**Background**

Older people and people recovering from illness often walk well but tire quickly. They need a rollator: a four-wheeled walking frame with handgrips, brakes, a seat, a back support and a bag. They use it indoors and on pavements, rest on it, and take it along by car. It sells in the middle of the market, so cost matters, but not above safety. The maker builds tube-framed walking aids, 60,000 of this one a year.

**Goals**

- Carry a user of 140 kg, seated, and 850 N pressed down on the two grips together.
- Support a sitter who leans back with 300 N.
- Seat at least 400 mm wide and 220 mm deep, 500 to 620 mm above the floor.
- Grip height adjustable at least from 800 to 900 mm, in locked steps of 35 mm or less.
- Brakes that slow and park. Parked, they hold a 140 kg user on a 6° slope. No more than 60 N at the lever. Changing the grip height must not upset their setting.
- Fold and open without tools, and stay in either state. Folded, it stands on its wheels and is at most 280 mm thick.
- Hold at least 7 litres and 4 kg of shopping.
- Let the user raise the front wheels onto a kerb with the help of a foot.

**Constraints**

- Rolling straight ahead, at most 700 mm wide and 800 mm long.
- At most 9.5 kg.
- Front wheels at least 220 mm in diameter, for rough pavements.
- Outdoor use in rain, and storage in damp halls.
- Strength and fatigue to ISO 11199-2.
- Dedicated tooling is affordable at this volume. Final assembly is by hand, with hand tools and small presses, and there is no time to straighten frames one by one.

## Design

### What the user puts into the frame

A 140 kg sitter weighs 1,373 N. The seat's middle is 363 mm ahead of the rear axle and the wheelbase is 538 mm, so each front wheel takes 1,373 × 363 / 538 / 2 = 463 N.

Each grip takes 425 N. I place it 30 mm from the grip's rear end, 168 mm behind the handle post: 425 × 168 = 71 N·m. Even at the top setting the grips end 98 mm ahead of the rear axle, so on level ground pressing down on them does not tip the frame backwards. Up a 6° slope their ends come back by 932 × tan 6° = 98 mm and stand right over the point where the rear wheels touch the ground, while the hands press 30 mm further forward. This sets the place of the rear axles: on a wheelbase of 478 mm the grips' ends would hang 60 mm behind that point. The longer wheelbase makes the front wheels harder to raise at a kerb and loads them 6% more under a sitter. The rear wheels, which alone brake, carry 478 / 538 of what they would on the shorter one, 11% less, so their tyres' grip on the 6° slope must be tested. With the front downhill, and the sitter's weight taken as low as the pads, they carry 1,373 × (175 − 556 × tan 6°) / 538 = 297 N. Holding 153 N then takes a friction of 0.5, and more as the weight lies higher. If wet tyres give less, their compound must change.

On 6° the brakes hold (140 + 9) × 9.81 × sin 6° = 153 N, or 76 N a wheel.

### Choices that shape the layout

| Question | Option | At the brief's limits | Result |
|---|---|---|---|
| Folding | Front to back | 220 mm front and 190 mm rear wheels within 280 mm leave 280 − 110 − 95 = 75 mm between axles: a poor base to stand on | Rejected |
| | Sideways | Wheelbase stays 538 mm, and the rear tyres stand about 190 mm apart, centre to centre | Chosen |
| Height lock | Friction clamp | 425 N at a friction of 0.15 on two faces needs 1.4 kN of squeeze, set by weak fingers | Rejected |
| | Pin in a hole | 425 N on a 6 mm pin is 15 MPa in shear | Chosen |
| Seat edge | Six 4 mm screws | A 2 kN pull puts 333 N on each, 83 MPa on 1 mm cloth | Rejected |
| | Corded edge in a groove | The same pull is 8 N per mm | Chosen |
| Brake wire | Loop outside | Needs slack for 165 mm of stroke, which catches on things | Rejected |
| | Coil inside the leg | Takes the stroke out of sight | Chosen |

### A scissor frame under a cloth seat

Each side frame has a leg with one bend, an upper tube running down to the caster, and a lower rail. Two braces cross between the frames. Each has two 20 × 20 × 2 mm arms, pivots on one frame and carries the opposite seat rail. Pulling the seat's strap lifts the rails out of their saddles and draws the frames together. Steel links keep the frames within 4° of upright. A sprung catch holds each rail down when open, and a barbed latch holds the frame shut.

Cloth hanging at 20° pulls each rail inward with 1,373 / 2 / tan 20° = 1,890 N. One rear arm lies almost under the seat's middle and takes nearly all of it. The rail is 101.5 mm above the cross bolt, and the weight carried by the arm cancels half of the pull's moment there: 1,890 × 101.5 / 2 = 96 N·m. Over 750 mm³ that is 128 MPa, plus 16 MPa of compression, against 240 MPa for 6061-T6. Flatter cloth pulls harder.

### Handles that slide, lock and do not rattle loose

The post is a 17 × 32 mm tube with 3 mm walls in a 24 × 40 mm leg. Its oval shape stops it turning. Seven holes at 27.5 mm pitch give 165 mm of stroke. At a lock hole the section modulus is about 1,230 mm³, so the post sees 71,400 / 1,230 = 58 MPa.

At the top setting 76 mm of post stays in the leg. Acetal shells bear over a span of 64 mm, clear of both tubes' open ends. Their 0.65 mm of total play gives the grip about 3 mm, which I accept for easy sliding. The shells also meet to stop the post pulling out.

### One lever for slowing and parking

Squeezing the loop 16° swings a link by 12.4°. Its shoe draws 48 × sin 12.4° = 10.3 mm of wire. Pushing the loop down works the same link through a cam with two notches, one for drag and one for parking.

At the wheel the wire pulls 38 mm from the brake arm's pivot and the pad sits 19 mm from it, so the pad presses with twice the wire's force. Closing the 1.4 mm gap uses 2.8 mm of wire; the rest covers tyre, sheath and wear. A thumb wheel under the handle head takes up wear, 0.8 mm a turn.

### Casters and kerbs

The 254 mm front wheels trail their swivels by 52 mm. That bends the 12 mm stem with 463 × 52 = 24.1 N·m, or 143 MPa, against a yield of about 640 MPa for bolt steel hardened to class 8.8; kerb shocks and fatigue are to be tested. Two bearings centred 36 mm apart carry it. A pedal behind each rear axle gives the foot its lever.

### What 60,000 a year pays for

| Pieces | Material | Process | What it asks of the shape |
|---|---|---|---|
| Leg, upper tube, lower rail | 6061-T6 | Extrude, bend soft, cope, weld, age, powder coat | Constant sections, generous bends, a vent for closed tubes |
| Posts, arms, seat rails, lugs | 6061-T6 | Extrude, saw, drill | One section each |
| Sockets; brake pads | 6061-T6 | Turn; saw from bar | Round shapes |
| Saddles, tabs, brake ears; links | 6061-T6; steel DC01 | Stamp | Flat, rounded corners |
| Brake arm | A380 | Die-cast | Draft, one slide |
| Handle heads, levers, buttons, collars, clamps, forks, sleeves, pedals, caps | PA6-GF30 | Injection mould | Even walls, draft, cored lumps |
| Wire shoe | PA6 | Mould over the link | Groove open to one slide |
| Post shells, latch, catches | Acetal | Injection mould | Draft; gates off sliding faces |
| Wheel centres; tyres | PP-GF30; solid polyurethane | Mould; mould over | A rib keys the tyre |
| Grips, rear hub caps; reflectors | EPDM; acrylic | Mould | Snap beads for grip and reflector |
| Swing link | Sintered steel | Press, harden | One level |
| Stem; lock pin; spacers | 23MnB4; C45; S235 | Cold head, harden and grind; cut wire; cut tube | Plain diameters |
| Springs | Stainless 304 | Coil | Room short of solid |
| Seat, backstrap, bag | Cloth, foam, webbing | Die cut, form, sew | Flat patterns, seam laps |

Welded frames and braces must be aged after welding. Beside an unaged weld the metal bears only about 115 MPa.

Bought in: 608 and 6001 bearings with rubber seals on both sides (2RS), screws, nuts, nylon washers, pins, rivets, hollow cable adjusters, screw nipples, brake wire and sheath, corded tape and zips.

### Order of assembly

1. Weld, age and coat the side frames and braces.
2. Press in the bearings; fit forks and front wheels.
3. Put shells, collar and strap clamp on each post, then close the handle head round lever and wire. Add the grip.
4. Feed the sheath down, insert the post, screw on the collar, and fit spring, lock pin and button.
5. Coil the sheath and push it up the leg with its spring seat. Fit brake, pedal and rear wheel.
6. Bolt the braces together and to the frames. Add catches and links.
7. Slide in the seat, rivet on the backstrap, hang the bag and close the rails' front ends.
8. Set the pad gaps; check folding and height locks.

### Verdict on each target

| Target | Verdict |
|---|---|
| 140 kg seated | To be tested: about 144 MPa in the worst arm, but cloth angle and seams are unproved |
| 850 N on the grips | To be tested: 58 MPa at a lock hole. I estimate 127 MPa at the post's top under 475 N a grip |
| 300 N on the back support | To be tested; the post sees less than from the grips |
| Seat size and height | Met when empty: 446 × 250 mm, 556 mm high on the pads; the height under a sitter, when the cloth sags, is to be tested and looks too low: at 20° the middle sinks 230 × tan 20° = 84 mm, to 472 mm. Staying above 500 mm takes 13.7° or less, and about 215 MPa in the worst arm, so cloth and arm must be settled together |
| Grip height | Met: 767 to 932 mm, steps of 27.5 mm |
| Hold on 6°, 60 N at the lever | To be tested, little margin: I estimate 39 to 54 N to park. The wire shoe's arm is 48 mm for this: one of 55 mm would draw 1.5 mm more wire, but take up to 54 × 55 / 48 = 62 N. Squeezing must be measured |
| Brake setting kept | To be tested; depends on the coil |
| Folding, 280 mm | Met with the casters straight and the bag off: about 240 mm, on its wheels; catch and latch forces to be tested |
| Bag | Volume met: about 8.5 litres. 4 kg is 20 N a strap, but hangs 46 mm ahead of the straps: to be tested, and if the bag tips it needs a front support |
| Kerb | Pedal provided; effort to be tested |
| 700 × 800 mm | Met: 634 × 760 mm |
| 9.5 kg | Expected: 8.7 kg, only 8% under; to be weighed |
| Front wheels | Met: 254 mm |
| Rain and damp | To be tested; the bearings are sealed on both sides |
| ISO 11199-2 | To be tested |
| Cost | Not costed |
| No straightening | Not shown: a copper mandrel keeps the upright's bore true in welding, but the frames' twist after ageing must be measured on a trial run |

The weakest point is handle fatigue: repeated loads on the grips work the leg and the grip core's root, and neither has been tested. The 190 mm rear wheels save room and weight but drop deeper into holes than the front ones.

A hard squeeze that holds on the slope may still pass 60 N; if it does, the swing link's long ramp must be reshaped before release.

design.py (build123d, millimetres) builds the pieces and their assembly, and ends with product, the parts list, where each made piece names the folder of its shop programs. Part 1 of 3:

FILE: design.py
"""Side-folding four-wheel rollator. x to the user's right, y forward, z up; y = 0 is 60 mm ahead of the rear axle."""
from math import atan2, cos, degrees, dist, hypot, radians, sin, sqrt, tan

from build123d import *


DRAFT = 1
WALL, POST_WALL = 2, 3  # of the frame tubes and of the posts
PRESS, CRUSH, SQUASH = 0.08, 0.2, 0.8  # interference of pins in plastic, of bearings on ribs, and of rubber plugs and grips

# Side frame
HALF = 260
LEG, RAIL, UPPER = (24, 40, 8), (22, 40, 8), (22, 36, 8)  # across, deep, corner; constant sections
LEG_SLOPE, LEAN, LEG_BEND_R = 42.56, 2.5, 104
LEG_TOE, LEG_RUN, UPRIGHT = 18, 434.1, 285
RAIL_Z, RAIL_FROM = 331, 190
VENT_D, VENT_Y = 3, 480  # in the lower rail's underside: it vents the rail while both ends are welded shut, and drains it
CASTER_Y, SOCKET_Z = 530, 304
SOCKET_D, SOCKET_H, SOCKET_BORE, SOCKET_DEEP, SOCKET_SCREW = 40, 50, 34, 45, 10
SOCKET_TAPER = 0.6  # degrees a side: the sleeve wedges in over its whole length
UPPER_PATH = [(19, 73, 65), (114, -29, 130), (95, 0, 0)]  # straight, turn, radius; from the socket back to the leg
LUG_W, LUG_H, LUG_T, LUG_PIVOT = 30, 24, 3, 19

# Cross brace
ARM, ARM_TOE, WASHER_T = (20, 20, 2), 10, 1.6
SEAT_Z, SEAT_RAIL_D, SEAT_RAIL_Y = 534, 22, (176, 454)
SEAT_RAIL_T, SCREW_PORT = 3.5, 3.4
KEDER_TURN, KEDER_D, KEDER_SEWN = 120, 5, 70  # the seat's corded edge: degrees from the rail's top, its bead, degrees of seam
GROOVE_AT, GROOVE_D, GROOVE_SLIT = 6.4, 5.6, 2.6  # in the seat rail, for 5 mm keder
CAP_H, CAP_SEAT, BAG_STOP_D = 9, 3, 28
CROSS_Y = (291, 381)
FOLD = 55.3
TAB_AT, TAB_W, TAB_T, TAB_TOP = (69, 18), 20, 4, 26  # link pin: along and above the arm, from its middle
LINK_W, LINK_T, LINK_GAP = 14, 3, 1.1
SADDLE_W, SADDLE_T, SADDLE_PIN, SADDLE_Z = 38, 4, 15, 481
LATCH_H, LATCH_LEAF, LATCH_BARB, LATCH_PEG, LATCH_BASE = 20, 1.7, 3.6, 11, 14
CATCH_T, CATCH_ROOT, CATCH_BEAD, CATCH_TURN, CATCH_RIVETS = 2.6, (31, 34), 5, 23, [(8, 22.5), (8, 33.5)]

# Wheels and casters
FRONT_D, FRONT_RIM, FRONT_W, TRAIL = 254, 111, 30, 52
REAR_D, REAR_RIM, REAR_W, REAR_X, REAR_Y, BAND_R = 190, 80, 40, 295, -60, 87  # so far back that the grips do not tip the frame up a 6 degree slope
HUB_D, HUB_W, RIM_T, SPOKE_T = 28, 38, 3.5, 3.4
RIM_RIB = (9, 3.2)  # high and thick: it stiffens the rim between the spokes and keys the tyre
B608, B6001 = (8, 12.5, 22, 7), (12, 17.1, 28, 8)  # bore, inner ring, outside, width of ball bearings 608-2RS and 6001-2RS, sealed on both sides
REAR_BEARINGS = (-19, 1)
CROWN_Z, CROWN_D, FORK_W, FORK_GAP = 284, 41, 64, 56
SLEEVE_H, FLANGE_H, SPIGOT_H, CROWN_BOSS = 44, 18, SOCKET_DEEP - 1, 2
STEM_D, STEM_HEAD, STEM_TOP, STEM_THREAD = 11.98, (17, -16, -4), 62, 18  # ground, and 12 g6 once plated, for the 6001 bearings; the head: across flats, from, to

# Handle, from the top of the leg
POST, POST_Z, TICK = (17, 32, 5.5), (-131, 182), (13, 1, 0.2)
PITCH, HOLES_DOWN, HOLES_UP, OVERRUN = 27.5, 2, 4, 1.5
LOCK_Z, LOCK_D, LOCK_Y = -41, 6, (-39, -13.2)
LINER_Z, GUIDE_PEG = (-35, 2), (8, -110)  # the peg: diameter, height
GUIDE_PLAY, LINER_PLAY = 0.4, 0.25  # in the leg and on the post
GUIDE_FOOT, LINER_BEARS, LINER_RELIEF = -123, -4, 0.6  # guide and liner bear clear of the open ends of post and leg
COLLAR_T, COLLAR_H, COLLAR_SCREWS, COLLAR_SEAT = 4, 52, [(-4, -14), (-4, -31)], 15
BUTTON_AT, BUTTON_FACE, BUTTON_TURN, BUTTON_SPRING_Z = (-35, -24), -43, 14, -11
GRIP_Z, GRIP_Y, GRIP_D, GRIP_L, REFLECTOR_D = 210, -88, 33, 110, 17
CORE_D, CORE_L, CORE_ROOT, GRIP_BEAD, GRIP_KEY = 24, 102, (29, 50), 60, (3, 26.6)  # the root: diameter, length of its flare
ROOT_WALL = 4.5  # of the grip's core where it leaves the head
HEAD_W, BOX_W, BOX_Z, HEAD_WALL, BOLT_SEAT = 34, 28, 114, 3, 10
POST_BOLTS, HEAD_BOLTS = [(6.5, 156), (6.5, 174)], [(-53, 120.5), (-80, 210)]
BOLT_HOLE = 4.5  # ISO 273 medium for M4, in post, head and mount
WINDOW, WINDOW_AT = (32, 9), (-53, 170)  # it shows where the lever stands
POST_RIBS = (148, 156, 165, 174)
PEG_D, PEG_AT = 10, (-4.5, 174)  # a peg on each half of the head leads the grip's moment into the post's side wall
MOUNT_T, MOUNT_SEAT, HOOK_AT = 8, 2.5, (20, 183)
LEVER_AT, STOP_AT, LEVER_PIN, SWING_AT = (-80, 160), (-78, 143), (6, 24), (-63, 196)
CAM_PINS = [(-59, 171), (-60, 144)]  # for squeezing and for parking
LEVER_W, LOOP_W, SWING_T, SQUEEZE, PARK, SWING = 12, 22, 4, 16, 30, 12.4
THUMB_Y, THUMB_TIP, THUMB_L, THUMB_D, THUMB_H, THUMB_BOLT = -71, 129, 30, 20, 14, 11.5
CLAMP_Z, CLAMP_H, CLAMP_BOLT, CLAMP_EAR, CLAMP_W = 127.5, 24, -29.5, 7, 14
STRAP_RIVETS = [(50, 127.5), (66, 141.5), (66, 113.5)]

# The brake wire's nipple sits under the hollow thumb screw. The wire lies over the swing link's shoe and runs down a lined sheath to the brake arm.
# Unscrewing the thumb wheel draws it 0.8 mm a turn in every notch: that sets the drag and takes up wear.
WIRE_D, WIRE_GROOVE, SHEATH_D, SHEATH_TOP = 1.2, 2, 4, (-7, 187)  # 7 x 19 stainless rope in a PTFE-lined coil of round wire
SHOE_R, SHOE_W, SHOE_FLANGE = 20, 7, 2.5  # radius to the middle of the wire
SPARE_Z = (250, 290)  # one flat coil of sheath in the leg gives and takes the handle's stroke

# Brake, from the rear axle: square to the leg and along it
BRAKE_ALONG, BRAKE_T, BRAKE_SPRING, EAR_Z = 94, 6, 10, (56, 126)
BRAKE_WIRE, NIPPLE_AT, NIPPLE_D = 10, (35, 78), 6  # radius of the wire round the arm's tail, and its clamp outside the leg
PAD_AT, PAD_D, PAD_L = (44.4, 84.4), 14, 22
PLUG_Z, PLUG_H = 124, 12  # the spring's seat
SLOT_W, SLOT_Z, SLOT_DEEP = 7, (78, 107), 4  # in the leg's front wall

# Soft goods
CLOTH_T = 1
SEAT_Y = (178, 428)
SLEEVE_LAP, PANEL_X, TAPE_W = 24, (2, 223), 38  # the seat folds up along its tape
FOAM_T, CUSHION_HEM, CUSHION_BAY = 8, 6, (94, 30)
LIFT_L, LIFT_W, LIFT_SEAM, LIFT_RISE = 196, 25, 40, 22
BACK_Y, BACK_T, BACK_PAD_T, BACK_HEM = 42, 3, 4, 7
BACK_SIDE, BACK_R, BACK_TURN, BACK_FLAT = 62, 110, 65, 8
BAG_Y, BAG_TOP, BAG_SLANT, BAG_EDGE, BAG_SEAM = (418, 556), 464, 9, 24, 0.2
HANGER_Y, HANGER_W = 431, 20

# Places that follow from the sizes
PIVOT_X = HALF - RAIL[0] / 2 - LUG_PIVOT
ARM_SLOPE = degrees(atan2(SEAT_Z - RAIL_Z, 2 * PIVOT_X))
ARM_HALF = hypot(SEAT_Z - RAIL_Z, 2 * PIVOT_X) / 2
ARM_OFF = (ARM[0] + WASHER_T) / 2
CROSS_Z, MID_Y = (RAIL_Z + SEAT_Z) / 2, sum(CROSS_Y) / 2
LINK_PIN = Vector(*TAB_AT).rotate(Axis.Z, ARM_SLOPE) + (0, CROSS_Z)
SADDLE_X = HALF - UPPER[0] / 2
LINK_L = dist((LINK_PIN.X, LINK_PIN.Y), (SADDLE_X - SADDLE_PIN, SADDLE_Z))
LINK_Y = SADDLE_W / 2 + LINK_GAP
LATCH_TURN = ARM_SLOPE + FOLD - 90
LATCH_STOP = Vector(SADDLE_X - SADDLE_PIN - PIVOT_X, RAIL_Z - SADDLE_Z).rotate(Axis.Z, -LATCH_TURN).X - ARM[0] / 2
BRAKE_AT = (LEG[1] / 2 + 8, BRAKE_ALONG)
LOWEST, HIGHEST = -HOLES_UP * PITCH - OVERRUN, HOLES_DOWN * PITCH + OVERRUN
LEG_BORE = (LEG[0] - 2 * WALL, LEG[1] - 2 * WALL, LEG[2] - WALL)
IN_LEG = (LEG_BORE[0] - 0.3, LEG_BORE[1] - 0.3, LEG_BORE[2])  # what is pushed into the leg
LEG_TURN = 90 + LEAN - LEG_SLOPE
LEG_CUT = LEG_BEND_R * tan(radians(LEG_TURN / 2))
LEG_PATH = [(LEG_TOE + LEG_RUN - LEG_CUT, LEG_TURN, LEG_BEND_R), (UPRIGHT - LEG_CUT, 0, 0)]
FOOT = Pos(0, REAR_Y, REAR_D / 2) * Rot(LEG_SLOPE - 90, 0, 0)
TOP = FOOT * Pos(0, 0, LEG_RUN) * Rot(LEG_TURN, 0, 0) * Pos(0, 0, UPRIGHT)
SIDE = Plane.YZ.location  # for pieces drawn as seen from the right
AXLE = (-TRAIL, FRONT_D / 2 - CROWN_Z)
FORK_SLANT = 14
WRAP_R = SEAT_RAIL_D / 2 + CLOTH_T / 2
SEAT_TOP, SEAT_L = SEAT_Z + SEAT_RAIL_D / 2 + CLOTH_T, SEAT_Y[1] - SEAT_Y[0]


# ---------------------------------------------------------------- helpers
def at(x, y, z, way=(0, 0, 1)):
    return Plane((x, y, z), z_dir=way).location


def outline(*corners):
    """A face through corners (x, y) or (x, y, radius)."""
    with BuildSketch() as sketch:
        with BuildLine():
            FilletPolyline(*[c[:2] for c in corners], radius=[(*c, 0)[2] for c in corners], close=True)
        make_face()
    return sketch.face()


def drafted(face, high, angle=DRAFT, start=0, both=False):
    """A flat shape raised along z with draft, from z = start."""
    with BuildPart() as part:
        extrude(face.face(), high, dir=(0, 0, 1))
        draft(part.faces().filter_by(lambda f: 0.01 < f.center().Z < high - 0.01), Plane.XY, angle)
        if both:
            mirror(about=Plane.XY)
    return Pos(0, 0, start) * part.part


def sunk(face, top, floor, angle=DRAFT):
    """A drafted pocket whose mouth, at z = top, is the flat shape."""
    return Pos(0, 0, top) * drafted(face, top - floor, angle).mirror(Plane.XY)


def flat(kind, *sizes, at=(0, 0), turn=0):
    """One of the sketch objects as a free face."""
    with BuildSketch() as sketch:
        with Locations(Location(at, turn)):
            kind(*sizes)
    return sketch.face()


def ends(start, heading, steps):
    """The points where each straight and each bend of a path ends."""
    point, way, points = Vector(start), Vector(1, 0).rotate(Axis.Z, heading), []
    for straight, turn, radius in steps:
        points.append(point := point + way * straight)
        if turn:
            arm = way.rotate(Axis.Z, -90 if turn > 0 else 90) * radius
            points += [point - arm + arm.rotate(Axis.Z, turn / 2), point := point - arm + arm.rotate(Axis.Z, turn)]
            way = way.rotate(Axis.Z, turn)
    return points


def bent(section, start, heading, steps):
    """A section (x across, y to the left) swept along steps (straight, turn, radius) in the XY plane."""
    points, here = iter(ends(start, heading, steps)), Vector(start)
    with BuildPart() as part:
        with BuildLine() as path:
            for _, turn, _ in steps:
                Line(here, here := next(points))
                if turn:
                    ThreePointArc(here, next(points), here := next(points))
        way = Vector(1, 0).rotate(Axis.Z, heading)
        sweep(Plane(start, x_dir=(0, 0, -1), z_dir=way) * section, path.wire())
    return part.part


def box_tube(across, deep, corner, wall=WALL, solid=False):
    with BuildSketch() as sketch:
        RectangleRounded(across, deep, corner)
        if not solid:
            offset(amount=-wall, kind=Kind.INTERSECTION, mode=Mode.SUBTRACT)
    return sketch.face()


def rod(d, start, end, place=Location()):
    """A cylinder along the z of a place."""
    return Solid.make_cylinder(d / 2, end - start).moved(place * Pos(0, 0, start))


def block(x, y, z):
    return Solid.make_box(x[1] - x[0], y[1] - y[0], z[1] - z[0]).moved(Pos(x[0], y[0], z[0]))


def turned(*corners):
    """Corners (r, z) or (r, z, radius) revolved about z."""
    with BuildPart() as part:
        revolve(Plane.XZ * outline(*corners), Axis.Z)
    return part.part


def cut(*tools):
    add(tools, mode=Mode.SUBTRACT)


def mirrored(shape):
    return shape, shape.mirror(Plane.XY)


# ---------------------------------------------------------------- side frames
LEG_HOLES = [(FOOT * at(LEG[0] / 2, 0, 0, (-1, 0, 0)), 8.2, LEG[0] + 1),  # place, diameter, depth
             (TOP * at(0, -LEG[1] / 2, LOCK_Z, (0, 1, 0)), LOCK_D + 0.2, 5),
             *[(TOP * at(LEG[0] / 2, y, z, (-1, 0, 0)), 3.3, 5) for y, z in COLLAR_SCREWS],
             (FOOT * at(0, LEG[1] / 2, PLUG_Z + PLUG_H / 2, (0, -1, 0)), 3.7, 5)]
RAIL_VENT = at(0, VENT_Y, RAIL_Z - RAIL[1] / 2)
LEG_START = Vector(-LEG_TOE, 0).rotate(Axis.Z, LEG_SLOPE) + (REAR_Y, REAR_D / 2)


def make_leg():  # a copper mandrel fills the upright while it is welded, and keeps its bore true for the post
    with BuildPart() as leg:
        add(SIDE * bent(box_tube(*LEG), LEG_START, LEG_SLOPE, LEG_PATH))
        cut(*[rod(d, -1, deep, place) for place, d, deep in LEG_HOLES])
        with BuildSketch(Plane(FOOT * Plane.ZX.offset(LEG[1] / 2).location)):
            with Locations((sum(SLOT_Z) / 2, 0)):
                SlotCenterToCenter(SLOT_Z[1] - SLOT_Z[0], SLOT_W)
        extrude(amount=-SLOT_DEEP, mode=Mode.SUBTRACT)
    return leg.part


def make_upper_tube():
    with BuildPart() as tube:
        add(SIDE * bent(box_tube(*UPPER), (CASTER_Y, SOCKET_Z + SOCKET_H), 90, UPPER_PATH))
        extrude(TOP * box_tube(*LEG, solid=True), -UPRIGHT, mode=Mode.SUBTRACT)
    return tube.part


def make_lower_rail():
    with BuildPart() as rail:
        extrude(Plane((0, RAIL_FROM, RAIL_Z), x_dir=(1, 0, 0), z_dir=(0, 1, 0)) * box_tube(*RAIL), CASTER_Y - RAIL_FROM)
        extrude(FOOT * Pos(0, -LEG[1] / 2) * box_tube(LEG[0], 2 * LEG[1], LEG[2], solid=True), LEG_RUN, mode=Mode.SUBTRACT)
        cut(rod(SOCKET_D, 0, 2 * SOCKET_H, Pos(0, CASTER_Y, SOCKET_Z)), rod(VENT_D, -1, 2 * WALL, RAIL_VENT))
    return rail.part


def make_socket():
    with BuildPart() as socket:
        Cylinder(SOCKET_D / 2, SOCKET_H, align=(Align.CENTER, Align.CENTER, Align.MIN))
        cut(drafted(flat(Circle, SOCKET_BORE / 2), SOCKET_DEEP, SOCKET_TAPER), rod(16, 0, SOCKET_H))
        cut(rod(4.2, 0, SOCKET_D, at(0, 0, SOCKET_SCREW, (1, 0, 0))))
    return socket.part


def make_lug():
    with BuildPart() as lug:
        with BuildSketch():
            Rectangle(LUG_W, LUG_W, align=(Align.MIN, Align.CENTER))
            with Locations((LUG_T, 0)):
                Rectangle(LUG_W, LUG_W - 2 * LUG_T, align=(Align.MIN, Align.CENTER), mode=Mode.SUBTRACT)
        extrude(amount=LUG_H / 2, both=True)
        cut(rod(6.3, -LUG_W, LUG_W, at(LUG_PIVOT, 0, 0, (0, 1, 0))))
    return lug.part


# ---------------------------------------------------------------- cross brace
ARM_HOLES = [(-ARM_HALF, 6.2), (0, 6.2), (ARM_HALF, SEAT_RAIL_D)]  # the last is the cope


def make_brace_arm():
    with BuildPart() as arm:
        with BuildSketch(Plane.YZ.offset(-ARM_HALF - ARM_TOE)):
            RectangleRounded(*ARM)
            Rectangle(ARM[0] - 2 * WALL, ARM[1] - 2 * WALL, mode=Mode.SUBTRACT)
        extrude(amount=2 * ARM_HALF + ARM_TOE)
        cut(*[rod(d, -ARM[0], ARM[0], Pos(x, 0)) for x, d in ARM_HOLES])
    return arm.part


def make_link_tab():
    with BuildPart() as tab:
        extrude(outline((-TAB_W / 2, ARM[0] / 2), (TAB_W / 2, ARM[0] / 2), (TAB_W / 2, TAB_TOP, 8), (-TAB_W / 2, TAB_TOP, 8)), TAB_T, dir=(0, 0, 1))
        cut(rod(5.2, 0, TAB_T, Pos(0, TAB_AT[1])))
    return tab.part


def make_link():
    with BuildPart() as link:
        with BuildSketch():
            SlotCenterToCenter(LINK_L, LINK_W)
            with GridLocations(LINK_L, 0, 2, 1):
                Circle(2.6, mode=Mode.SUBTRACT)
        extrude(amount=LINK_T)
    return link.part


def make_seat_rail():  # an extrusion: its groove takes the seat's keder, its port the caps' screws
    with BuildSketch() as hollow:
        Circle(SEAT_RAIL_D / 2 - SEAT_RAIL_T)
        Circle(SCREW_PORT / 2 + 2, mode=Mode.SUBTRACT)
        with Locations((0, GROOVE_AT)):
            Circle(GROOVE_D / 2 + 2.5, mode=Mode.SUBTRACT)
        fillet(hollow.vertices(), 1)
    with BuildPart() as rail:
        with BuildSketch(Plane.XZ.offset(-SEAT_RAIL_Y[1])) as profile:
            Circle(SEAT_RAIL_D / 2)
            with Locations((0, GROOVE_AT)):
                Circle(GROOVE_D / 2, mode=Mode.SUBTRACT)
                Rectangle(GROOVE_SLIT, GROOVE_AT, align=(Align.CENTER, Align.MIN), mode=Mode.SUBTRACT)
            fillet(profile.vertices().filter_by_position(Axis.Y, GROOVE_AT + 1, SEAT_RAIL_D), 0.7)
            Circle(SCREW_PORT / 2, mode=Mode.SUBTRACT)
            add(hollow.sketch, mode=Mode.SUBTRACT)
        extrude(amount=SEAT_RAIL_Y[1] - SEAT_RAIL_Y[0])
    return rail.part


def end_cap(d):
    with BuildPart() as cap:
        add(turned((2.2, 0), (d / 2, 0), (d / 2 - 0.3, CAP_H, 6), (4.4, CAP_H), (4.2, CAP_SEAT), (2.2, CAP_SEAT)))
        cut(turned((6.3, 0), (d / 2 - 2.6, 0), (d / 2 - 2.8, CAP_H - 3.5, 0.7), (6.5, CAP_H - 3.5, 0.7)))
    return cap.part


def make_rail_cap():
    return end_cap(SEAT_RAIL_D)


def make_bag_stop():  # the rail's front cap; its head keeps the bag's loop on
    return end_cap(BAG_STOP_D)


def make_saddle():  # one of two cheeks; x points inboard from the upper tube
    seat = SEAT_Z - SEAT_RAIL_D / 2 - SADDLE_Z
    with BuildPart() as cheek:
        with BuildSketch():
            add(outline((0, -20, 2), (33, -12, 8), (33, 10, 20), (27, seat + 1, 3), (0, seat + 4, 2)))
            with Locations((LUG_PIVOT, SEAT_Z - SADDLE_Z)):
                Circle(SEAT_RAIL_D / 2, mode=Mode.SUBTRACT)
            with Locations((SADDLE_PIN, 0)):
                Circle(2.6, mode=Mode.SUBTRACT)
                with PolarLocations(LATCH_PEG, 1, LATCH_TURN):
                    Circle(2.1, mode=Mode.SUBTRACT)
            with Locations(*CATCH_RIVETS):
                Circle(2.2, mode=Mode.SUBTRACT)
        extrude(amount=SADDLE_T)
    return cheek.part


CATCH_W = SADDLE_W - 2 * SADDLE_T - 0.2
CATCH_TIP = Vector(LUG_PIVOT, SEAT_Z - SADDLE_Z) + Vector((SEAT_RAIL_D + CATCH_BEAD) / 2, 0).rotate(Axis.Z, CATCH_TURN)


def make_rail_catch():  # between the cheeks; its finger clicks over the seat rail and holds the frame open until the strap is pulled
    x, root = CATCH_ROOT
    with BuildPart() as catch:
        add(drafted(outline((2, 16.5, 6), (x + CATCH_T, 19.5, 4), (x + CATCH_T, CATCH_TIP.Y), (x, CATCH_TIP.Y), (x, root, 1.5), (11, 39.5, 4), (2, 39.5, 6)),
                    CATCH_W / 2, 0.6, both=True))
        add(drafted(flat(Circle, CATCH_BEAD / 2, at=CATCH_TIP), CATCH_W / 2, 0.6, both=True))
        hollow = outline((13, 20.4, 1), (x - 0.5, 22.2, 1), (x - 0.5, root - 3, 1), (13, 36, 1), (13, 31.4, 2), (4, 28, 0.8), (13, 24.6, 2))
        for room, floor in ((hollow, 1), *[(flat(Circle, 2.25, at=spot), 0) for spot in CATCH_RIVETS]):
            cut(*mirrored(sunk(room, CATCH_W / 2, floor, 0.6)))
    return catch.part


LATCH_FACE = MID_Y - SADDLE_W / 2 - (CROSS_Y[0] + ARM_OFF + ARM[0] / 2)
LATCH_LINE = -LATCH_FACE - LATCH_BARB  # leaf and barb lie on it, so that a pull does not bend the hook open

def make_fold_latch():  # the arm drops between the stop and the undercut barb, which passes its round corner; a thumb on the tab frees it
    stop, hook, throat, back = LATCH_STOP - 0.1, LATCH_STOP + ARM[0] + 0.6, 0.4 - LATCH_FACE, 3.4 - LATCH_FACE
    near, far = LATCH_LINE + LATCH_LEAF / 2, LATCH_LINE - LATCH_LEAF / 2
    with BuildPart() as latch:
        add(drafted(outline((-8, 0), (-8, -4), (5.2, -4), (5.2, far, 1), (stop - 3, far), (stop - 3, -11), (stop - 0.6, -11), (stop, far), (stop, throat), (hook + 0.7, throat),
                            (hook, LATCH_LINE), (hook + 2, LATCH_LINE), (hook + 9, back - 2), (hook + 13, back - 2), (hook + 13, back), (stop - 3, back),
                            (stop - 3, near, 1), (8.4, near, 1), (8.4, -4, 1), (LATCH_BASE - 0.2, -4), (LATCH_BASE - 0.2, 0)), LATCH_H / 2, 0.6, both=True))
        add(rod(4, -1, SADDLE_T - 0.5, at(LATCH_PEG, 0, 0, (0, 1, 0))))
        cut(rod(5.2, -5, 1, at(0, 0, 0, (0, 1, 0))))
    return latch.part


# ---------------------------------------------------------------- wheels and casters
def crush_ribs(bearing, starts):  # in the moulded seats of bearings
    r = (bearing[2] - CRUSH) / 2 + 1
    return [rod(2, z, z + bearing[3], Rot(0, 0, turn) * Pos(r, 0)) for z in starts for turn in range(15, 360, 30)]


def rim_edge(rim, wide):
    """Where rim and tyre meet, in section."""
    high, thick = RIM_RIB
    half = [(rim, wide / 2), (rim + wide / 2 * tan(radians(DRAFT)), thick / 2, 1), (rim + high, thick / 2 - 0.2, 1)]
    return half + [(r, -z, *radius) for r, z, *radius in half[::-1]]


def wheel_centre(rim, wide, seats):
    """Rim, three swept spokes, and a hub with two seats for 608 bearings."""
    inner, hub, seat, top = rim - RIM_T, HUB_D / 2, B608[2] / 2, HUB_W / 2
    lean = wide / 2 * tan(radians(DRAFT))
    polar = lambda r, a: Vector(r, 0).rotate(Axis.Z, a)

    def swept(*stations):  # radius, and the angles of both edges there
        left, right = ([polar(row[0], row[k]) for row in stations] for k in (1, 2))
        with BuildSketch() as sketch:
            with BuildLine():
                ThreePointArc(*left)
                RadiusArc(left[-1], right[-1], -stations[-1][0])
                ThreePointArc(*right)
                Line(right[0], left[0])
            make_face()
        return sketch.face()

    with BuildPart() as spoke:
        add(drafted(swept((hub - 2, 14, 32), (0.55 * rim, 11 - 200 / rim, 11 + 200 / rim), (inner + 2, 12 - 105 / rim, 12 + 105 / rim)), top))
        with BuildSketch(Plane.XZ):
            with BuildLine():
                ThreePointArc((5, top - 2), (0.55 * rim, 8), (rim, wide / 2 - 4))
                Polyline((rim, wide / 2 - 4), (rim, 0), (5, 0), (5, top - 2))
            make_face()
        revolve(axis=Axis.Z, mode=Mode.INTERSECT)
        add(drafted(swept((hub - 2, -70, 70), (0.55 * rim, -14, 21), (inner + 2, -20, 19)), SPOKE_T / 2, 20))
        mirror(about=Plane.XY)
    with BuildPart() as centre:
        add(turned((inner, 0), (inner + lean, wide / 2), *rim_edge(rim, wide), (inner + lean, -wide / 2)))
        add(drafted(flat(Circle, hub + 0.3), top, both=True))
        with PolarLocations(0, 3):
            add(spoke.part)
        low, high = seats[0] + B608[3], seats[1]
        mouth = [(seat, high + B608[3]), (seat + 0.3, top)] if high + B608[3] < top else [(seat, top)]
        cut(turned((0, -top), (seat, -top), (seat, low), (10, low), (9.85, 0), (10, high), (seat, high), *mouth, (0, top)))
        add(crush_ribs(B608, seats))
    return centre.part


FRONT_BEARINGS = (-HUB_W / 2, HUB_W / 2 - B608[3])


def make_front_centre():
    return wheel_centre(FRONT_RIM, FRONT_W, FRONT_BEARINGS)


def make_rear_centre():
    return wheel_centre(REAR_RIM, REAR_W, REAR_BEARINGS)


def tyre(rim, wide, tread, radius, shoulders):
    with BuildPart() as ring:
        add(turned(*rim_edge(rim, wide), *tread))
        for z, way in shoulders:
            sipe = drafted(flat(Rectangle, 8, 3, at=(radius + 1, 0), turn=25), 12, -3)
            with PolarLocations(0, 18):
                cut(Pos(0, 0, z) * (sipe if way > 0 else sipe.mirror(Plane.XY)))
    return ring.part


def make_front_tyre():
    r, w = FRONT_D / 2, FRONT_W / 2
    return tyre(FRONT_RIM, FRONT_W, [(r - 2.5, -w, 10), (r + 0.25, 0, 16), (r - 2.5, w, 10)], r, [(6, 1), (-6, -1)])


def make_rear_tyre():  # the brake bears on the smaller band on the inner side
    r, w = REAR_D / 2, REAR_W / 2
    return tyre(REAR_RIM, REAR_W, [(BAND_R - 0.3, -w, 3), (BAND_R, -8), (r - 0.5, -7, 5), (r, 0, 20), (r - 0.3, 5), (r - 1.3, 6), (r - 0.5, 7), (r - 1.5, w, 9)], r, [(10, 1)])


def make_hub_cap():
    plug = B608[2] / 2 + 0.3 + SQUASH / 2
    return turned((0, 3), (12.8, 2.2, 1.5), (13, 0), (plug, 0), (plug - 0.2, -6), (plug - 0.8, -7), (9.2, -7), (9, 0.6), (0, 1))


def spacer(bore, d, long):
    with BuildPart() as tube:
        add(rod(d, 0, long))
        cut(rod(bore, 0, long))
    return tube.part


SPACERS = {"front_hub": (8.4, 12, HUB_W - 2 * B608[3]), "fork": (8.4, 12, (FORK_GAP - HUB_W) / 2),
           "rear_hub": (8.4, 12, REAR_BEARINGS[1] - REAR_BEARINGS[0] - B608[3]), "leg": (8.4, 12, REAR_X - HUB_W / 2 - HALF - LEG[0] / 2),
           "pedal": (8.4, 12, IN_LEG[0]), "stem": (12.4, 16, SLEEVE_H - 2 * B6001[3])}
BLADE = Pos(*AXLE) * Rot(0, 0, -FORK_SLANT) * Rot(-90, 0, 0)  # z runs up the fork's blades


def make_stem():
    flats, low, high = STEM_HEAD
    with BuildPart() as stem:
        with BuildSketch(Plane.XY.offset(low)):
            RegularPolygon(flats / 2, 6, major_radius=False)
        extrude(amount=high - low)
        add([rod(STEM_D, high, STEM_TOP), rod(12, STEM_TOP - STEM_THREAD, STEM_TOP)])
    return stem.part


def crown():
    return Rot(-90, 0, 0) * turned((0, CROWN_BOSS), (8.2, CROWN_BOSS), (8.4, 0), (CROWN_D / 2, 0), (CROWN_D / 2, -3), (CROWN_D / 2 - 2, -18, 5), (0, -20.5))


def fork_gap():
    """The room between the blades: an arch, and a hollow that leaves a rib down the rear of each blade."""
    foot, roof, half = -190, -6.5, FORK_GAP / 2
    with BuildPart() as gap:
        extrude(outline((-28, roof, 4), (0, roof), (0.3, -26), (30, -26), (30, foot), (-71.3, foot)), FORK_W, both=True)
        with BuildSketch(Plane.ZY):
            add(outline((-half - 0.3, foot), (half + 0.3, foot), (half - 1.4, roof - 0.2, 11.5), (1.4 - half, roof - 0.2, 11.5)))
        extrude(amount=100, both=True, mode=Mode.INTERSECT)
        with BuildSketch(Plane(BLADE * Plane.YZ.location)):
            add(outline((-24.5, -30), (24.5, -30), (19, 138, 16), (-19, 138, 16)))
        extrude(amount=60, both=True)
    return gap.part


def make_fork():
    nose = Vector(AXLE) + Vector(0, -15).rotate(Axis.Z, -FORK_SLANT)
    heel = [tuple(nose + Vector(x, 0).rotate(Axis.Z, -FORK_SLANT))[:2] for x in (15, -15)]
    with BuildPart() as fork:
        add(drafted(outline((-31, -2, 8), (6, -2, 2), (-2, -62, 200), (*heel[0], 14), (*heel[1], 14)), FORK_W / 2, both=True))
        with BuildSketch(Plane.ZY):
            add(outline((-FORK_W / 2, -200), (FORK_W / 2, -200), (FORK_W / 2, -2.5, 16), (-FORK_W / 2, -2.5, 16)))
        extrude(amount=100, both=True, mode=Mode.INTERSECT)
        cut(fork_gap())
        add(crown())
        cut(rod(8.2, -FORK_W, FORK_W, Pos(*AXLE)), Rot(-90, 0, 0) * make_stem())
        with BuildSketch() as moat:  # cores out the crown
            Circle(16.5)
            Circle(13, mode=Mode.SUBTRACT)
            Rectangle(3, CROWN_D, mode=Mode.SUBTRACT)
        cut(*[Rot(-90, 0, 0) * sunk(face, 0, -15) for face in moat.faces()])
    return fork.part


def make_bearing_sleeve():  # seats for two 6001 bearings; ribs on its spigot are pressed into the socket
    seat, body, w, top = B6001[2] / 2, SOCKET_BORE / 2 - 0.1, B6001[3], FLANGE_H + SPIGOT_H
    lean = SPIGOT_H * tan(radians(SOCKET_TAPER))
    with BuildPart() as sleeve:
        add(turned((seat, 0), (CROWN_D / 2 - 0.3, 0), (CROWN_D / 2, FLANGE_H), (body, FLANGE_H), (body - lean, top), (seat + 0.3, top), (seat, SLEEVE_H),
                   (seat, SLEEVE_H - w), (12.9, SLEEVE_H - w), (12.7, FLANGE_H), (12.9, w), (seat, w)))
        with PolarLocations((SOCKET_BORE + PRESS) / 2 - 1.2, 12, 15):
            add(turned((0, FLANGE_H), (1.2, FLANGE_H), (1.2 - lean, top), (0, top)))
        add(crush_ribs(B6001, (0, SLEEVE_H - w)))
        cut(turned((16, 0), (18.2, 0), (17.9, FLANGE_H - 4), (16.3, FLANGE_H - 4)))
        cut(rod(4.3, 0, SOCKET_D, at(0, 0, FLANGE_H + SOCKET_SCREW, (1, 0, 0))))
    return sleeve.part


def pedal_hollows():  # on both sides of a middle rib
    reach = drafted(outline((-75, -45), (-2.4, -45), (-5.3, -22.8), (-25.7, -0.9), (-35, -11), (-65, -8.5), (-74, -17)), 12, both=True)
    return [reach & Pos(0, -45, z) * Rot(-90, 0, 0) * drafted(flat(Rectangle, 200, 9), 40) for z in (-5.7, 5.7)]


def make_pedal():  # its plug fills the foot of the leg; the axle clamps the leg's walls on a spacer in it
    along = lambda s, n: tuple(Vector(s, -n).rotate(Axis.Z, LEG_SLOPE))[:2]
    half, deep = LEG[0] / 2 - WALL - 0.2, LEG[1] / 2 - WALL - 0.2
    with BuildPart() as plug:
        add(drafted(flat(Rectangle, 2 * LEG_TOE + 2, 2 * deep, at=along(-3, 0), turn=LEG_SLOPE), half, both=True))
        fillet([e for e in plug.edges() if abs(e.center().Z) > half - 0.1 and e.length > 2 * deep + 0.5], LEG[2] - WALL)
        with BuildSketch() as room:
            with Locations(along(-2, 0)):
                RectangleRounded(2 * LEG_TOE - 7, 2 * deep - 8, 2, rotation=LEG_SLOPE)
            Circle(9, mode=Mode.SUBTRACT)
            Rectangle(4 * LEG_TOE, 3, rotation=LEG_SLOPE, mode=Mode.SUBTRACT)
        cut(*[pocket for face in room.faces() for pocket in mirrored(sunk(face, half, 1.7))])
    with BuildPart() as pedal:
        add(drafted(outline(along(-LEG_TOE, -20), along(-LEG_TOE, 20), (-4, -35, 5), (-81, -25, 6), (-72, -4, 14), (-36, -7, 12)), 13.5, both=True))
        chamfer(pedal.edges().filter_by(lambda e: abs(e.center().Z) > 13), 2)
        add(plug.part)
        cut(*[drafted(flat(Circle, 1.3, at=(x, -7.2 - (x + 36) / 12)), 14, -1, both=True) for x in (-43, -49, -55)])
        cut(*pedal_hollows(), drafted(flat(Circle, 6.1), half, -0.6, both=True))
    return pedal.part


# ---------------------------------------------------------------- height adjustment
POST_TICKS = [COLLAR_T + k * PITCH for k in range(-HOLES_DOWN, HOLES_UP + 1)]  # each stands at the collar's top at its height
POST_HOLES = [*[(at(0, -POST[1] / 2, LOCK_Z + k * PITCH, (0, 1, 0)), LOCK_D + 0.3, 5) for k in range(-HOLES_DOWN, HOLES_UP + 1)],
              *[(at(POST[0] / 2, y, z, (-1, 0, 0)), BOLT_HOLE, POST[0] + 1) for y, z in POST_BOLTS],
              (at(POST[0] / 2, *PEG_AT, (-1, 0, 0)), PEG_D, POST[0] + 1),
              (at(POST[0] / 2, 0, GUIDE_PEG[1], (-1, 0, 0)), GUIDE_PEG[0], POST[0] + 1)]


def make_post():  # the left one; the ticks face inboard
    with BuildPart() as post:
        extrude(Pos(0, 0, POST_Z[0]) * box_tube(*POST, POST_WALL), POST_Z[1] - POST_Z[0])
        cut(*[rod(d, -1, deep, place) for place, d, deep in POST_HOLES])
        with BuildSketch(Plane.YZ.offset(POST[0] / 2)):
            with Locations(*[(0, z) for z in POST_TICKS]):
                SlotCenterToCenter(*TICK[:2])
        extrude(amount=-TICK[2], mode=Mode.SUBTRACT)
    return post.part


def make_post_right():
    return make_post().mirror(Plane.YZ)


def half_bar(section, grow, low, high):
    """One side of a rounded bar that stands along y, drafted from its middle plane."""
    across, deep, corner = section
    with BuildPart() as bar:
        add(drafted(flat(Rectangle, deep + grow, high - low, at=(0, (low + high) / 2)), (across + grow) / 2, 0.6))
        fillet(bar.edges().filter_by(Axis.Y).group_by(Axis.Z)[-1], corner + grow / 2)
    return bar.part


def post_peg(d, spot):
    """Stands in a hole through the post's side wall, and has a lead-in."""
    return Pos(*spot, POST[0] / 2) * turned((0, -POST_WALL), (d / 2 - 0.5, -POST_WALL), (d / 2, 0.5 - POST_WALL), (d / 2, 0.5), (0, 0.5))


GUIDE_TOP = LINER_Z[0] - HIGHEST


def guide_notch():  # it clears the lock pin
    return drafted(flat(Rectangle, LEG[1], 20, at=(0, GUIDE_TOP)), 4.5)


def make_post_guide():  # one of two shells, pegged to the post's foot; they meet the liner when the post is pulled right up
    peg, z = GUIDE_PEG
    with BuildPart() as guide:
        add(half_bar(LEG_BORE, -GUIDE_PLAY, GUIDE_FOOT, GUIDE_TOP))
        cut(half_bar(POST, 0, GUIDE_FOOT - 1, GUIDE_TOP + 1), guide_notch())
        add(post_peg(peg + PRESS, (0, z)))
        cut(drafted(flat(Circle, peg / 2 - 1.5, at=(0, z)), POST[0] / 2))
        split(bisect_by=Plane.XY.offset(0.3))
    return guide.part


def make_post_liner():  # one of two shells in the leg's mouth; the collar holds their flange down
    with BuildPart() as liner:
        add([half_bar(LEG_BORE, -0.1, *LINER_Z), half_bar(LEG, 0, 0, LINER_Z[1])])
        cut(half_bar(POST, LINER_PLAY, LINER_Z[0] - 1, LINER_Z[1] + 1), half_bar(POST, LINER_PLAY + LINER_RELIEF, LINER_BEARS, LINER_Z[1] + 1))
        cut(*[rod(4.6, 0, LEG[0], Pos(s * y, z)) for y, z in COLLAR_SCREWS for s in (-1, 1)])
        split(bisect_by=Plane.XY.offset(0.3))
    return liner.part


def keyhole(grow):
    """The button's outline about its pivot, seen from behind."""
    with BuildSketch() as sketch:
        add(outline((-5.5, -26, 5), (5.5, -26, 5), (7.4, -16, 20), (6.2, 2, 30), (9.2, 16, 8), (4, 23, 6), (-4, 23, 6), (-9.2, 16, 8), (-6.2, 2, 30), (-7.4, -16, 20)))
        if grow:
            offset(amount=grow)
    return sketch.face()


COLLAR_BACK = -LEG[1] / 2 - COLLAR_T
BEHIND = Plane((BUTTON_FACE, BUTTON_AT[1], 0), x_dir=(0, 0, -1), z_dir=(1, 0, 0)).location


def collar_bore():
    with BuildPart() as bore:
        add(drafted(flat(RectangleRounded, LEG[1] + 1.4, LEG[0] + 1.4, LEG[2] + 0.7), COLLAR_H + LINER_Z[1], 0.55, -COLLAR_H))
        add(drafted(flat(RectangleRounded, POST[1] + 1, POST[0] + 1, POST[2] + 0.5), COLLAR_T + 1, 0.55))
    return Rot(-90, 0, 0) * bore.part


def make_collar():
    half, deep = LEG[0] / 2 + COLLAR_T, COLLAR_BACK - BUTTON_FACE
    with BuildPart() as collar:
        add(drafted(flat(Rectangle, -2 * COLLAR_BACK, COLLAR_H + COLLAR_T, at=(0, (COLLAR_T - COLLAR_H) / 2)), half, 0.6, both=True))
        fillet(collar.edges().filter_by(Axis.Y).filter_by(lambda e: abs(e.center().Z) > 1), 10)
        extrude(BEHIND * Pos(0, 0, 2) * keyhole(3.6), deep + 1, dir=(1, 0, 0))
        cut(collar_bore(), BEHIND * drafted(keyhole(1.5), deep, 0.55), rod(3 - PRESS, -half, half, Pos(*BUTTON_AT)))
        cut(*[rod(d, 0, deep + more, BEHIND * Pos(0, z - BUTTON_AT[1])) for d, z, more in ((6.6, BUTTON_SPRING_Z, 2), (LOCK_D + 0.6, LOCK_Z, COLLAR_T + 1))])
        for screw in COLLAR_SCREWS:
            cut(rod(3.5, 0, half, Pos(*screw)), rod(8.4, COLLAR_SEAT, half, Pos(*screw)))
    return collar.part


def button_gap():
    return sunk(flat(Rectangle, 7.2, 80), COLLAR_BACK - BUTTON_FACE + 1, 2.2, 0.6)


def make_button():  # z points at the leg, from the face
    pivot, wall = BUTTON_AT[0] - BUTTON_FACE, COLLAR_BACK - BUTTON_FACE
    top = pivot + (wall - pivot - 17 * sin(radians(BUTTON_TURN))) / cos(radians(BUTTON_TURN))
    with BuildPart() as button:
        add(sunk(keyhole(0), 2.2, 0, 3))
        chamfer(button.edges().group_by(Axis.Z)[0], 0.8)
        with BuildSketch(Plane.ZY):
            add(outline((2, 19), (top, 17), (wall, -19), (wall, -21), (2, -22.5)))
            with Locations((pivot, 0)):
                Circle(1.6, mode=Mode.SUBTRACT)
            with Locations((pivot, LOCK_Z - BUTTON_AT[1] - 0.25)):
                SlotCenterToCenter(0.8, 2.7, rotation=90, mode=Mode.SUBTRACT)
        extrude(amount=5.9, both=True)
        cut(button_gap())
        add(drafted(flat(Circle, 2, at=(0, BUTTON_SPRING_Z - BUTTON_AT[1])), 3, 5, 2.2))
    return button.part


def make_lock_pin():
    with BuildPart() as pin:
        add(rod(LOCK_D, 0, LOCK_Y[1] - LOCK_Y[0]))
        chamfer(pin.edges().filter_by(GeomType.CIRCLE), 0.5)
        cut(rod(2.5, -LOCK_D, LOCK_D, at(0, 0, BUTTON_AT[0] - LOCK_Y[0], (1, 0, 0))))
    return pin.part


BUTTON_SPRING = (0.6, 6, COLLAR_BACK - BUTTON_FACE - 0.2)  # wire, outside, fitted length
RETURN_SPRING = (1, 8, PLUG_Z - BRAKE_ALONG - 6)


def spring(wire, outer, long):
    return spacer(outer - 2 * wire, outer, long)


def make_button_spring():
    return spring(*BUTTON_SPRING)


def make_brake_spring():
    return spring(*RETURN_SPRING)


# ---------------------------------------------------------------- handle head
def grip_core(inset, thicker=1):
    """What carries the grip, along z from the head's rear face; it flares into the head's walls, and its inset grows toward the root."""
    r, root, flare = CORE_D / 2 - inset, CORE_ROOT[0] / 2, CORE_ROOT[1]
    return turned((0, -12), (root - inset + 1.6, -12), (root - inset + 0.4, -3), (root - thicker * inset, 0), (r, flare), (r, CORE_L + inset), (0, CORE_L + inset))


def head_body(wall):
    """Half of the head's outside, or with a wall the room in it."""
    w, low, high = wall, GRIP_Z - GRIP_D / 2, GRIP_Z + GRIP_D / 2
    with BuildPart() as elbow:
        add(drafted(outline((-120, low + w), (-21.5 + w, low + w, 8 + w), (-21.5 + w, 120), (21.5 - w, 120), (21.5 - w, high + 6 - w, 48 - w),
                            (-52, high + 6 - w, 40 - w), (-76, high - w, 30 + w), (-120, high - w)), HEAD_W / 2 - w))
        fillet(elbow.edges().group_by(Axis.Z)[-1].filter_by(lambda e: e.center().X > -119 and e.center().Y > 121), 13 - w)
        add(drafted(flat(Rectangle, 200, 200, at=(GRIP_Y + 3.5 * w + 100, CLAMP_Z + CLAMP_H / 2 + w + 100)), HEAD_W), mode=Mode.INTERSECT)
    with BuildPart() as body:
        add(drafted(outline((GRIP_Y + w + 0.5, BOX_Z + w, 5), (-40 - w, BOX_Z + w, 8 - w), (-40 - w, GRIP_Z), (GRIP_Y + w + 0.5, GRIP_Z)), BOX_W / 2 - w))
        fillet(body.edges().group_by(Axis.Z)[-1].filter_by(lambda e: e.center().Y < GRIP_Z - 1), 3.5 - w)
        add(elbow.part)
        add(drafted(flat(Rectangle, 40, 65 - 2 * w, at=(-30, 173)), 7.2 - w))
        add(at(GRIP_Y, GRIP_Z, 0, (-1, 0, 0)) * grip_core(w, ROOT_WALL / HEAD_WALL))
        split(bisect_by=Plane.XY)
    return body.part

def make_head_right():
    pins = [(LEVER_AT, LEVER_W), (STOP_AT, LEVER_W), (SWING_AT, SHOE_W)]  # place, width of what it carries
    ribs = [*[(0.5, z, 39, 2.6) for z in (*POST_RIBS, POST_Z[1] + 1.2)],  # middle and size; round the post and over its end
            *[(s * (POST[1] / 2 + 1.5), 162, 4, 44) for s in (-1, 1)],  # the post bears on these over its whole length
            (PEG_AT[0] - 6.5, PEG_AT[1], 14, 6),  # ties the peg to the rear wall
            (SHEATH_TOP[0], SHEATH_TOP[1] + 1.3, 11, 2.6), *[(SHEATH_TOP[0] + s * 4.3, SHEATH_TOP[1] - 1, 2.2, 5) for s in (-1, 1)],  # the sheath's seat
            (GRIP_Y + 6, GRIP_Z - 13.5, 12, 4), (THUMB_Y, BOX_Z + 5, 14, 10)]  # under the grip's core, and round the nut
    with BuildPart() as room:
        add(head_body(HEAD_WALL))
        cut(*[sunk(flat(Rectangle, long, high, at=(y, z)), HEAD_W / 2, 0, 0.6) for y, z, long, high in ribs])
        for spot, between in [*pins, *[(boss, -0.6) for boss in (*POST_BOLTS, *HEAD_BOLTS, PEG_AT)]]:
            cut(sunk(flat(Circle, 5.8, at=spot), HEAD_W / 2, between / 2 + 0.3))
    with BuildPart() as head:
        add(head_body(0))
        add(at(GRIP_Y - GRIP_BEAD, GRIP_Z, 0, (1, 0, 0)) * Solid.make_torus(CORE_D / 2 - 0.8, 1.5))  # the grip snaps over it
        add(at(*HOOK_AT, 0, (1, 0, 0)) * turned((0, -1), (5, -1), (4.6, 16.6), (7, 17.6, 1), (7, 22, 2.5), (0, 22)))  # hook on the head's front
        add(drafted(flat(Rectangle, CORE_L - 2, GRIP_KEY[1], at=(GRIP_Y + 3 - CORE_L / 2, GRIP_Z)), GRIP_KEY[0] / 2))  # keys the grip
        split(bisect_by=Plane.XY)
        cut(room.part, *head_pockets())
        peg = PEG_D - 0.1
        add(post_peg(peg, PEG_AT))
        cut(drafted(flat(Circle, peg / 2 - HEAD_WALL, at=PEG_AT), HEAD_W / 2 - HEAD_WALL))
        cut(*[rod(LEVER_PIN[0] + 0.05, 0, LEVER_PIN[1] / 2 + 0.2, Pos(*spot)) for spot in (LEVER_AT, STOP_AT)])
        cut(rod(5.05, 0, 10.2, Pos(*SWING_AT)))
        extrude(flat(SlotOverall, *WINDOW, at=WINDOW_AT, turn=90), BOX_W / 2, mode=Mode.SUBTRACT)
        for bolt in POST_BOLTS + HEAD_BOLTS:
            cut(sunk(flat(Circle, BOLT_HOLE / 2, at=bolt), BOLT_SEAT, 0, -0.6), sunk(flat(RegularPolygon, 4.3, 6, at=bolt), HEAD_W / 2, BOLT_SEAT, 0.6))
    return head.part


def head_pockets():
    """Cut from the joint face: post, lever slot, nut, thumb screw, and the sheath's seat with a hole for the wire."""
    with BuildPart() as post:
        add(drafted(flat(Rectangle, POST[1] + 0.1, 60, at=(0, POST_Z[1] - 30)), POST[0] / 2, 0.6))
        chamfer(post.edges().filter_by(Axis.Y).group_by(Axis.Z)[-1], 3)
    seat = at(*SHEATH_TOP, 0, (0, 1, 0))
    return [post.part, drafted(flat(Rectangle, 8, 69, at=(GRIP_Y + 2, BOX_Z + 37.5)), LEVER_W / 2 + 0.5),
            drafted(outline((THUMB_Y - 4.1, BOX_Z + 2.6), (THUMB_Y + 4.1, BOX_Z + 2.6), (THUMB_Y + 4.1, BOX_Z + 7.5), (THUMB_Y - 4.1, BOX_Z + 7.5)), 10, 0.6),
            rod(5.3, BOX_Z - 1, BOX_Z + 11, at(THUMB_Y, 0, 0, (0, 1, 0))), rod(SHEATH_D + 0.6, -6, 0, seat), rod(WIRE_GROOVE, 0, 4, seat)]


def make_head_left():
    return make_head_right().mirror(Plane.XY)


def make_grip():
    r = GRIP_D / 2
    with BuildPart() as grip:
        for z, x, long, thick in ((0.5, 13, 21, 9.5), (20, 11, 21, 10), (45, 5, 17, 9.5), (70, 0, 12, 8)):  # the palm wing
            with BuildSketch(Plane.XY.offset(z)):
                with Locations((x, 0)):
                    Ellipse(long, thick)
        loft()
        add(turned((0, 0), (r - 0.5, 0, 3), (r, 40, 200), (r - 0.5, GRIP_L), (0, GRIP_L)))
        cut(*[Pos(0, 0, z) * Solid.make_torus(r + 0.5, 1.4) for z in range(66, 104, 7)])
        cut(at(0, 0, GRIP_L, (0, 0, -1)) * grip_core(SQUASH / 2), rod(REFLECTOR_D - 0.3, 0, 3), rod(REFLECTOR_D + 1.4, 1.6, 3))
        extrude(Pos(0, 0, GRIP_L) * flat(Rectangle, *GRIP_KEY), 3 - CORE_L, mode=Mode.SUBTRACT)
        cut(Pos(0, 0, GRIP_L - GRIP_BEAD) * Solid.make_torus(CORE_D / 2 - 0.8, 1.6))
    return Part([Rot(-90, 0, 0) * grip.solid()])


def make_reflector():  # its ring snaps into the grip
    r = REFLECTOR_D / 2
    return turned((0, -3), (r + 0.2, -3), (r + 0.7, -2.6), (r + 0.7, -1.6), (r, -1.6), (r, 0), (5, 0.8, 12), (0, 1))


def lever_slot():
    """Between the lever's cheeks, for the swing link."""
    return at(-40, 160, 0, (-1, 0, 0)) * drafted(flat(Rectangle, SWING_T + 1.3, 90), 47, 0.55)


def make_lever():
    half = LEVER_W / 2
    rim = outline((-223, 147), (-205, 146.5, 40), (-140, 162, 60), (-108, 166.5, 25), (-86, 183, 8), (-53, 177, 6), (-51.5, 160, 30), (-55, 133, 6),
                  (-94, 134, 20), (-194, 99, 10), (-215, 110, 14), (-222.5, 143))
    loop = outline((-213, 137.3, 3), (-203.5, 137, 30), (-139, 152.4, 50), (-121, 155, 4), (-121, 134.3, 4), (-193.4, 108.8, 4), (-207.4, 116.2, 6))
    with BuildSketch() as window:
        add(loop)
        with Locations(*[(x, 143.5 + (x + 140) * 0.24) for x in (-143, -160, -177)]):  # hollows for the fingers
            Circle(9.5)
    with BuildSketch() as groove:  # leaves the bars an I section
        offset(rim, -2.8)
        offset(loop, 3.1, mode=Mode.SUBTRACT)
        with Locations((-90, 0)):
            Rectangle(200, 400, align=(Align.MAX, Align.CENTER), mode=Mode.INTERSECT)
    with BuildPart() as lever:
        add(drafted(rim, LOOP_W / 2, both=True))
        with BuildSketch(Plane.XZ):  # the loop widens toward its tail
            add(outline((-240, LOOP_W / 2), (-200, LOOP_W / 2), (-121, half), (-50, half), (-50, -half), (-121, -half), (-200, -LOOP_W / 2), (-240, -LOOP_W / 2)))
        extrude(amount=-200, mode=Mode.INTERSECT)
        cut(*mirrored(sunk(window.sketch, LOOP_W / 2, 0)), *mirrored(sunk(groove.sketch, LOOP_W / 2, 1.7)))
        add(drafted(outline((-238, 149, 2), (-206, 147.4), (-206, 143.5), (-222, 143.5), (-238, 145, 1.5)), 14, both=True))  # palm pad
        cut(lever_slot(), rod(LEVER_PIN[0] + 0.2, -half, half, Pos(*LEVER_AT)), *[rod(4 - PRESS, -half, half, Pos(*pin)) for pin in CAM_PINS])
        with BuildSketch():  # the ends of this slot stop the lever
            toward_pin = Plane((*LEVER_AT, 0), x_dir=Vector(STOP_AT) - LEVER_AT)
            SlotArc(Edge.make_circle(dist(LEVER_AT, STOP_AT), toward_pin, 0.3 - PARK, SQUEEZE - 0.3), LEVER_PIN[0] + 0.2)
        extrude(amount=half, both=True, mode=Mode.SUBTRACT)
    return lever.part


# The rear edge is the cam, and is greased: the lower pin climbs to a notch for slowing and to one for parking, and the upper one rides the long ramp
SWING_OUTLINE = [(-69, 203, 6), (-10, 203, 6), (-10, 193, 2), (-37, 193, 10), (-46, 160, 30), (-51.5, 143, 1), (-54.4, 143, 1), (-60.1, 146.4, 0.8), (-56.8, 148.6, 0.8),
                 (-62.2, 152.4, 1.5), (-59.6, 156.3, 2), (-62.6, 162, 2), (-54.6, 174, 3), (-69, 190, 5)]
SHOE_CENTRES = [(THUMB_Y + SHOE_R, SWING_AT[1]), (SHEATH_TOP[0] - SHOE_R, SWING_AT[1])]


def make_swing_link():
    with BuildPart() as link:
        extrude(outline(*SWING_OUTLINE), SWING_T, dir=(0, 0, 1))
        cut(rod(5.2, 0, SWING_T, Pos(*SWING_AT)))
    return link.part


def arch(radius, foot):
    """The shoe's outline at a radius, down to foot from the pivot's height."""
    with BuildSketch() as sketch:
        with Locations((Vector(SHOE_CENTRES[0]) + SHOE_CENTRES[1]) / 2):
            SlotCenterToCenter(dist(*SHOE_CENTRES), 2 * radius)
        split(bisect_by=Plane.ZX.offset(SWING_AT[1] + foot))
    return sketch.face()


def wire_groove(face, mouth, way):
    """A groove of a flat shape, drafted for a slide that enters it at y = mouth."""
    with BuildPart() as groove:
        extrude(face, WIRE_GROOVE, both=True)
        add(at(0, mouth, 0, (0, way, 0)) * drafted(flat(Rectangle, WIRE_GROOVE + 0.8, 200), 40), mode=Mode.INTERSECT)
    return groove.part


def shoe_groove():
    floor = arch(SHOE_R - WIRE_D / 2, 0)
    return wire_groove(arch(SHOE_R + 6, -6) - floor - Face.extrude(floor.edges().sort_by(Axis.Y)[0], (0, -7)), SWING_AT[1] + SHOE_R + 6, -1)


def make_wire_shoe():  # moulded over the swing link's arm; the wire lies in its groove
    with BuildPart() as shoe:
        add(drafted(arch(SHOE_R + SHOE_FLANGE, -5), SHOE_W / 2, both=True))
        cut(*mirrored(sunk(arch(SHOE_R - 3.5, 9), SHOE_W / 2, 1.25)), shoe_groove())
        cut(Pos(0, 0, -SWING_T / 2) * make_swing_link(), rod(5.2, -SHOE_W, SHOE_W, Pos(*SWING_AT)))
    return shoe.part


def fluted(d, high, count):
    with BuildPart() as wheel:
        add(turned((0, 0), (d / 2 - 0.25, 0, 1), (d / 2, high), (0, high)))
        with PolarLocations(d / 2 + 0.4, count, 180 / count):
            cut(drafted(flat(Circle, 1.5), high))
    return wheel.part


def make_thumb_wheel():
    with BuildPart() as wheel:
        add(fluted(THUMB_D, THUMB_H, 12))
        cut(Pos(0, 0, THUMB_BOLT) * Rot(180, 0, 0) * hex_bolt(5, 20))
        cut(drafted(flat(Circle, 6.5), 3.5, 3), drafted(flat(Circle, 2.4), THUMB_BOLT - 3))  # for the wire's nipple
    return wheel.part


def make_locking_wheel():
    with BuildPart() as wheel:
        add(fluted(18, 7, 10))
        cut(Pos(0, 0, 7 - NUTS[5][1]) * nut(5), rod(5.4, 0, 7))
    return wheel.part


def make_mount():  # takes a cup or cane holder
    with BuildPart() as mount:
        add(drafted(flat(SlotOverall, 38, 15, turn=90), MOUNT_T, 2))
        fillet(mount.edges().group_by(Axis.Z)[-1], 2)
        with GridLocations(0, dist(*POST_BOLTS), 1, 2):
            cut(rod(BOLT_HOLE, 0, MOUNT_T), sunk(flat(Circle, 3.9), MOUNT_T, MOUNT_SEAT))
        cut(drafted(flat(RectangleRounded, 9, 5, 1.5), MOUNT_T - 2.5))
    return mount.part
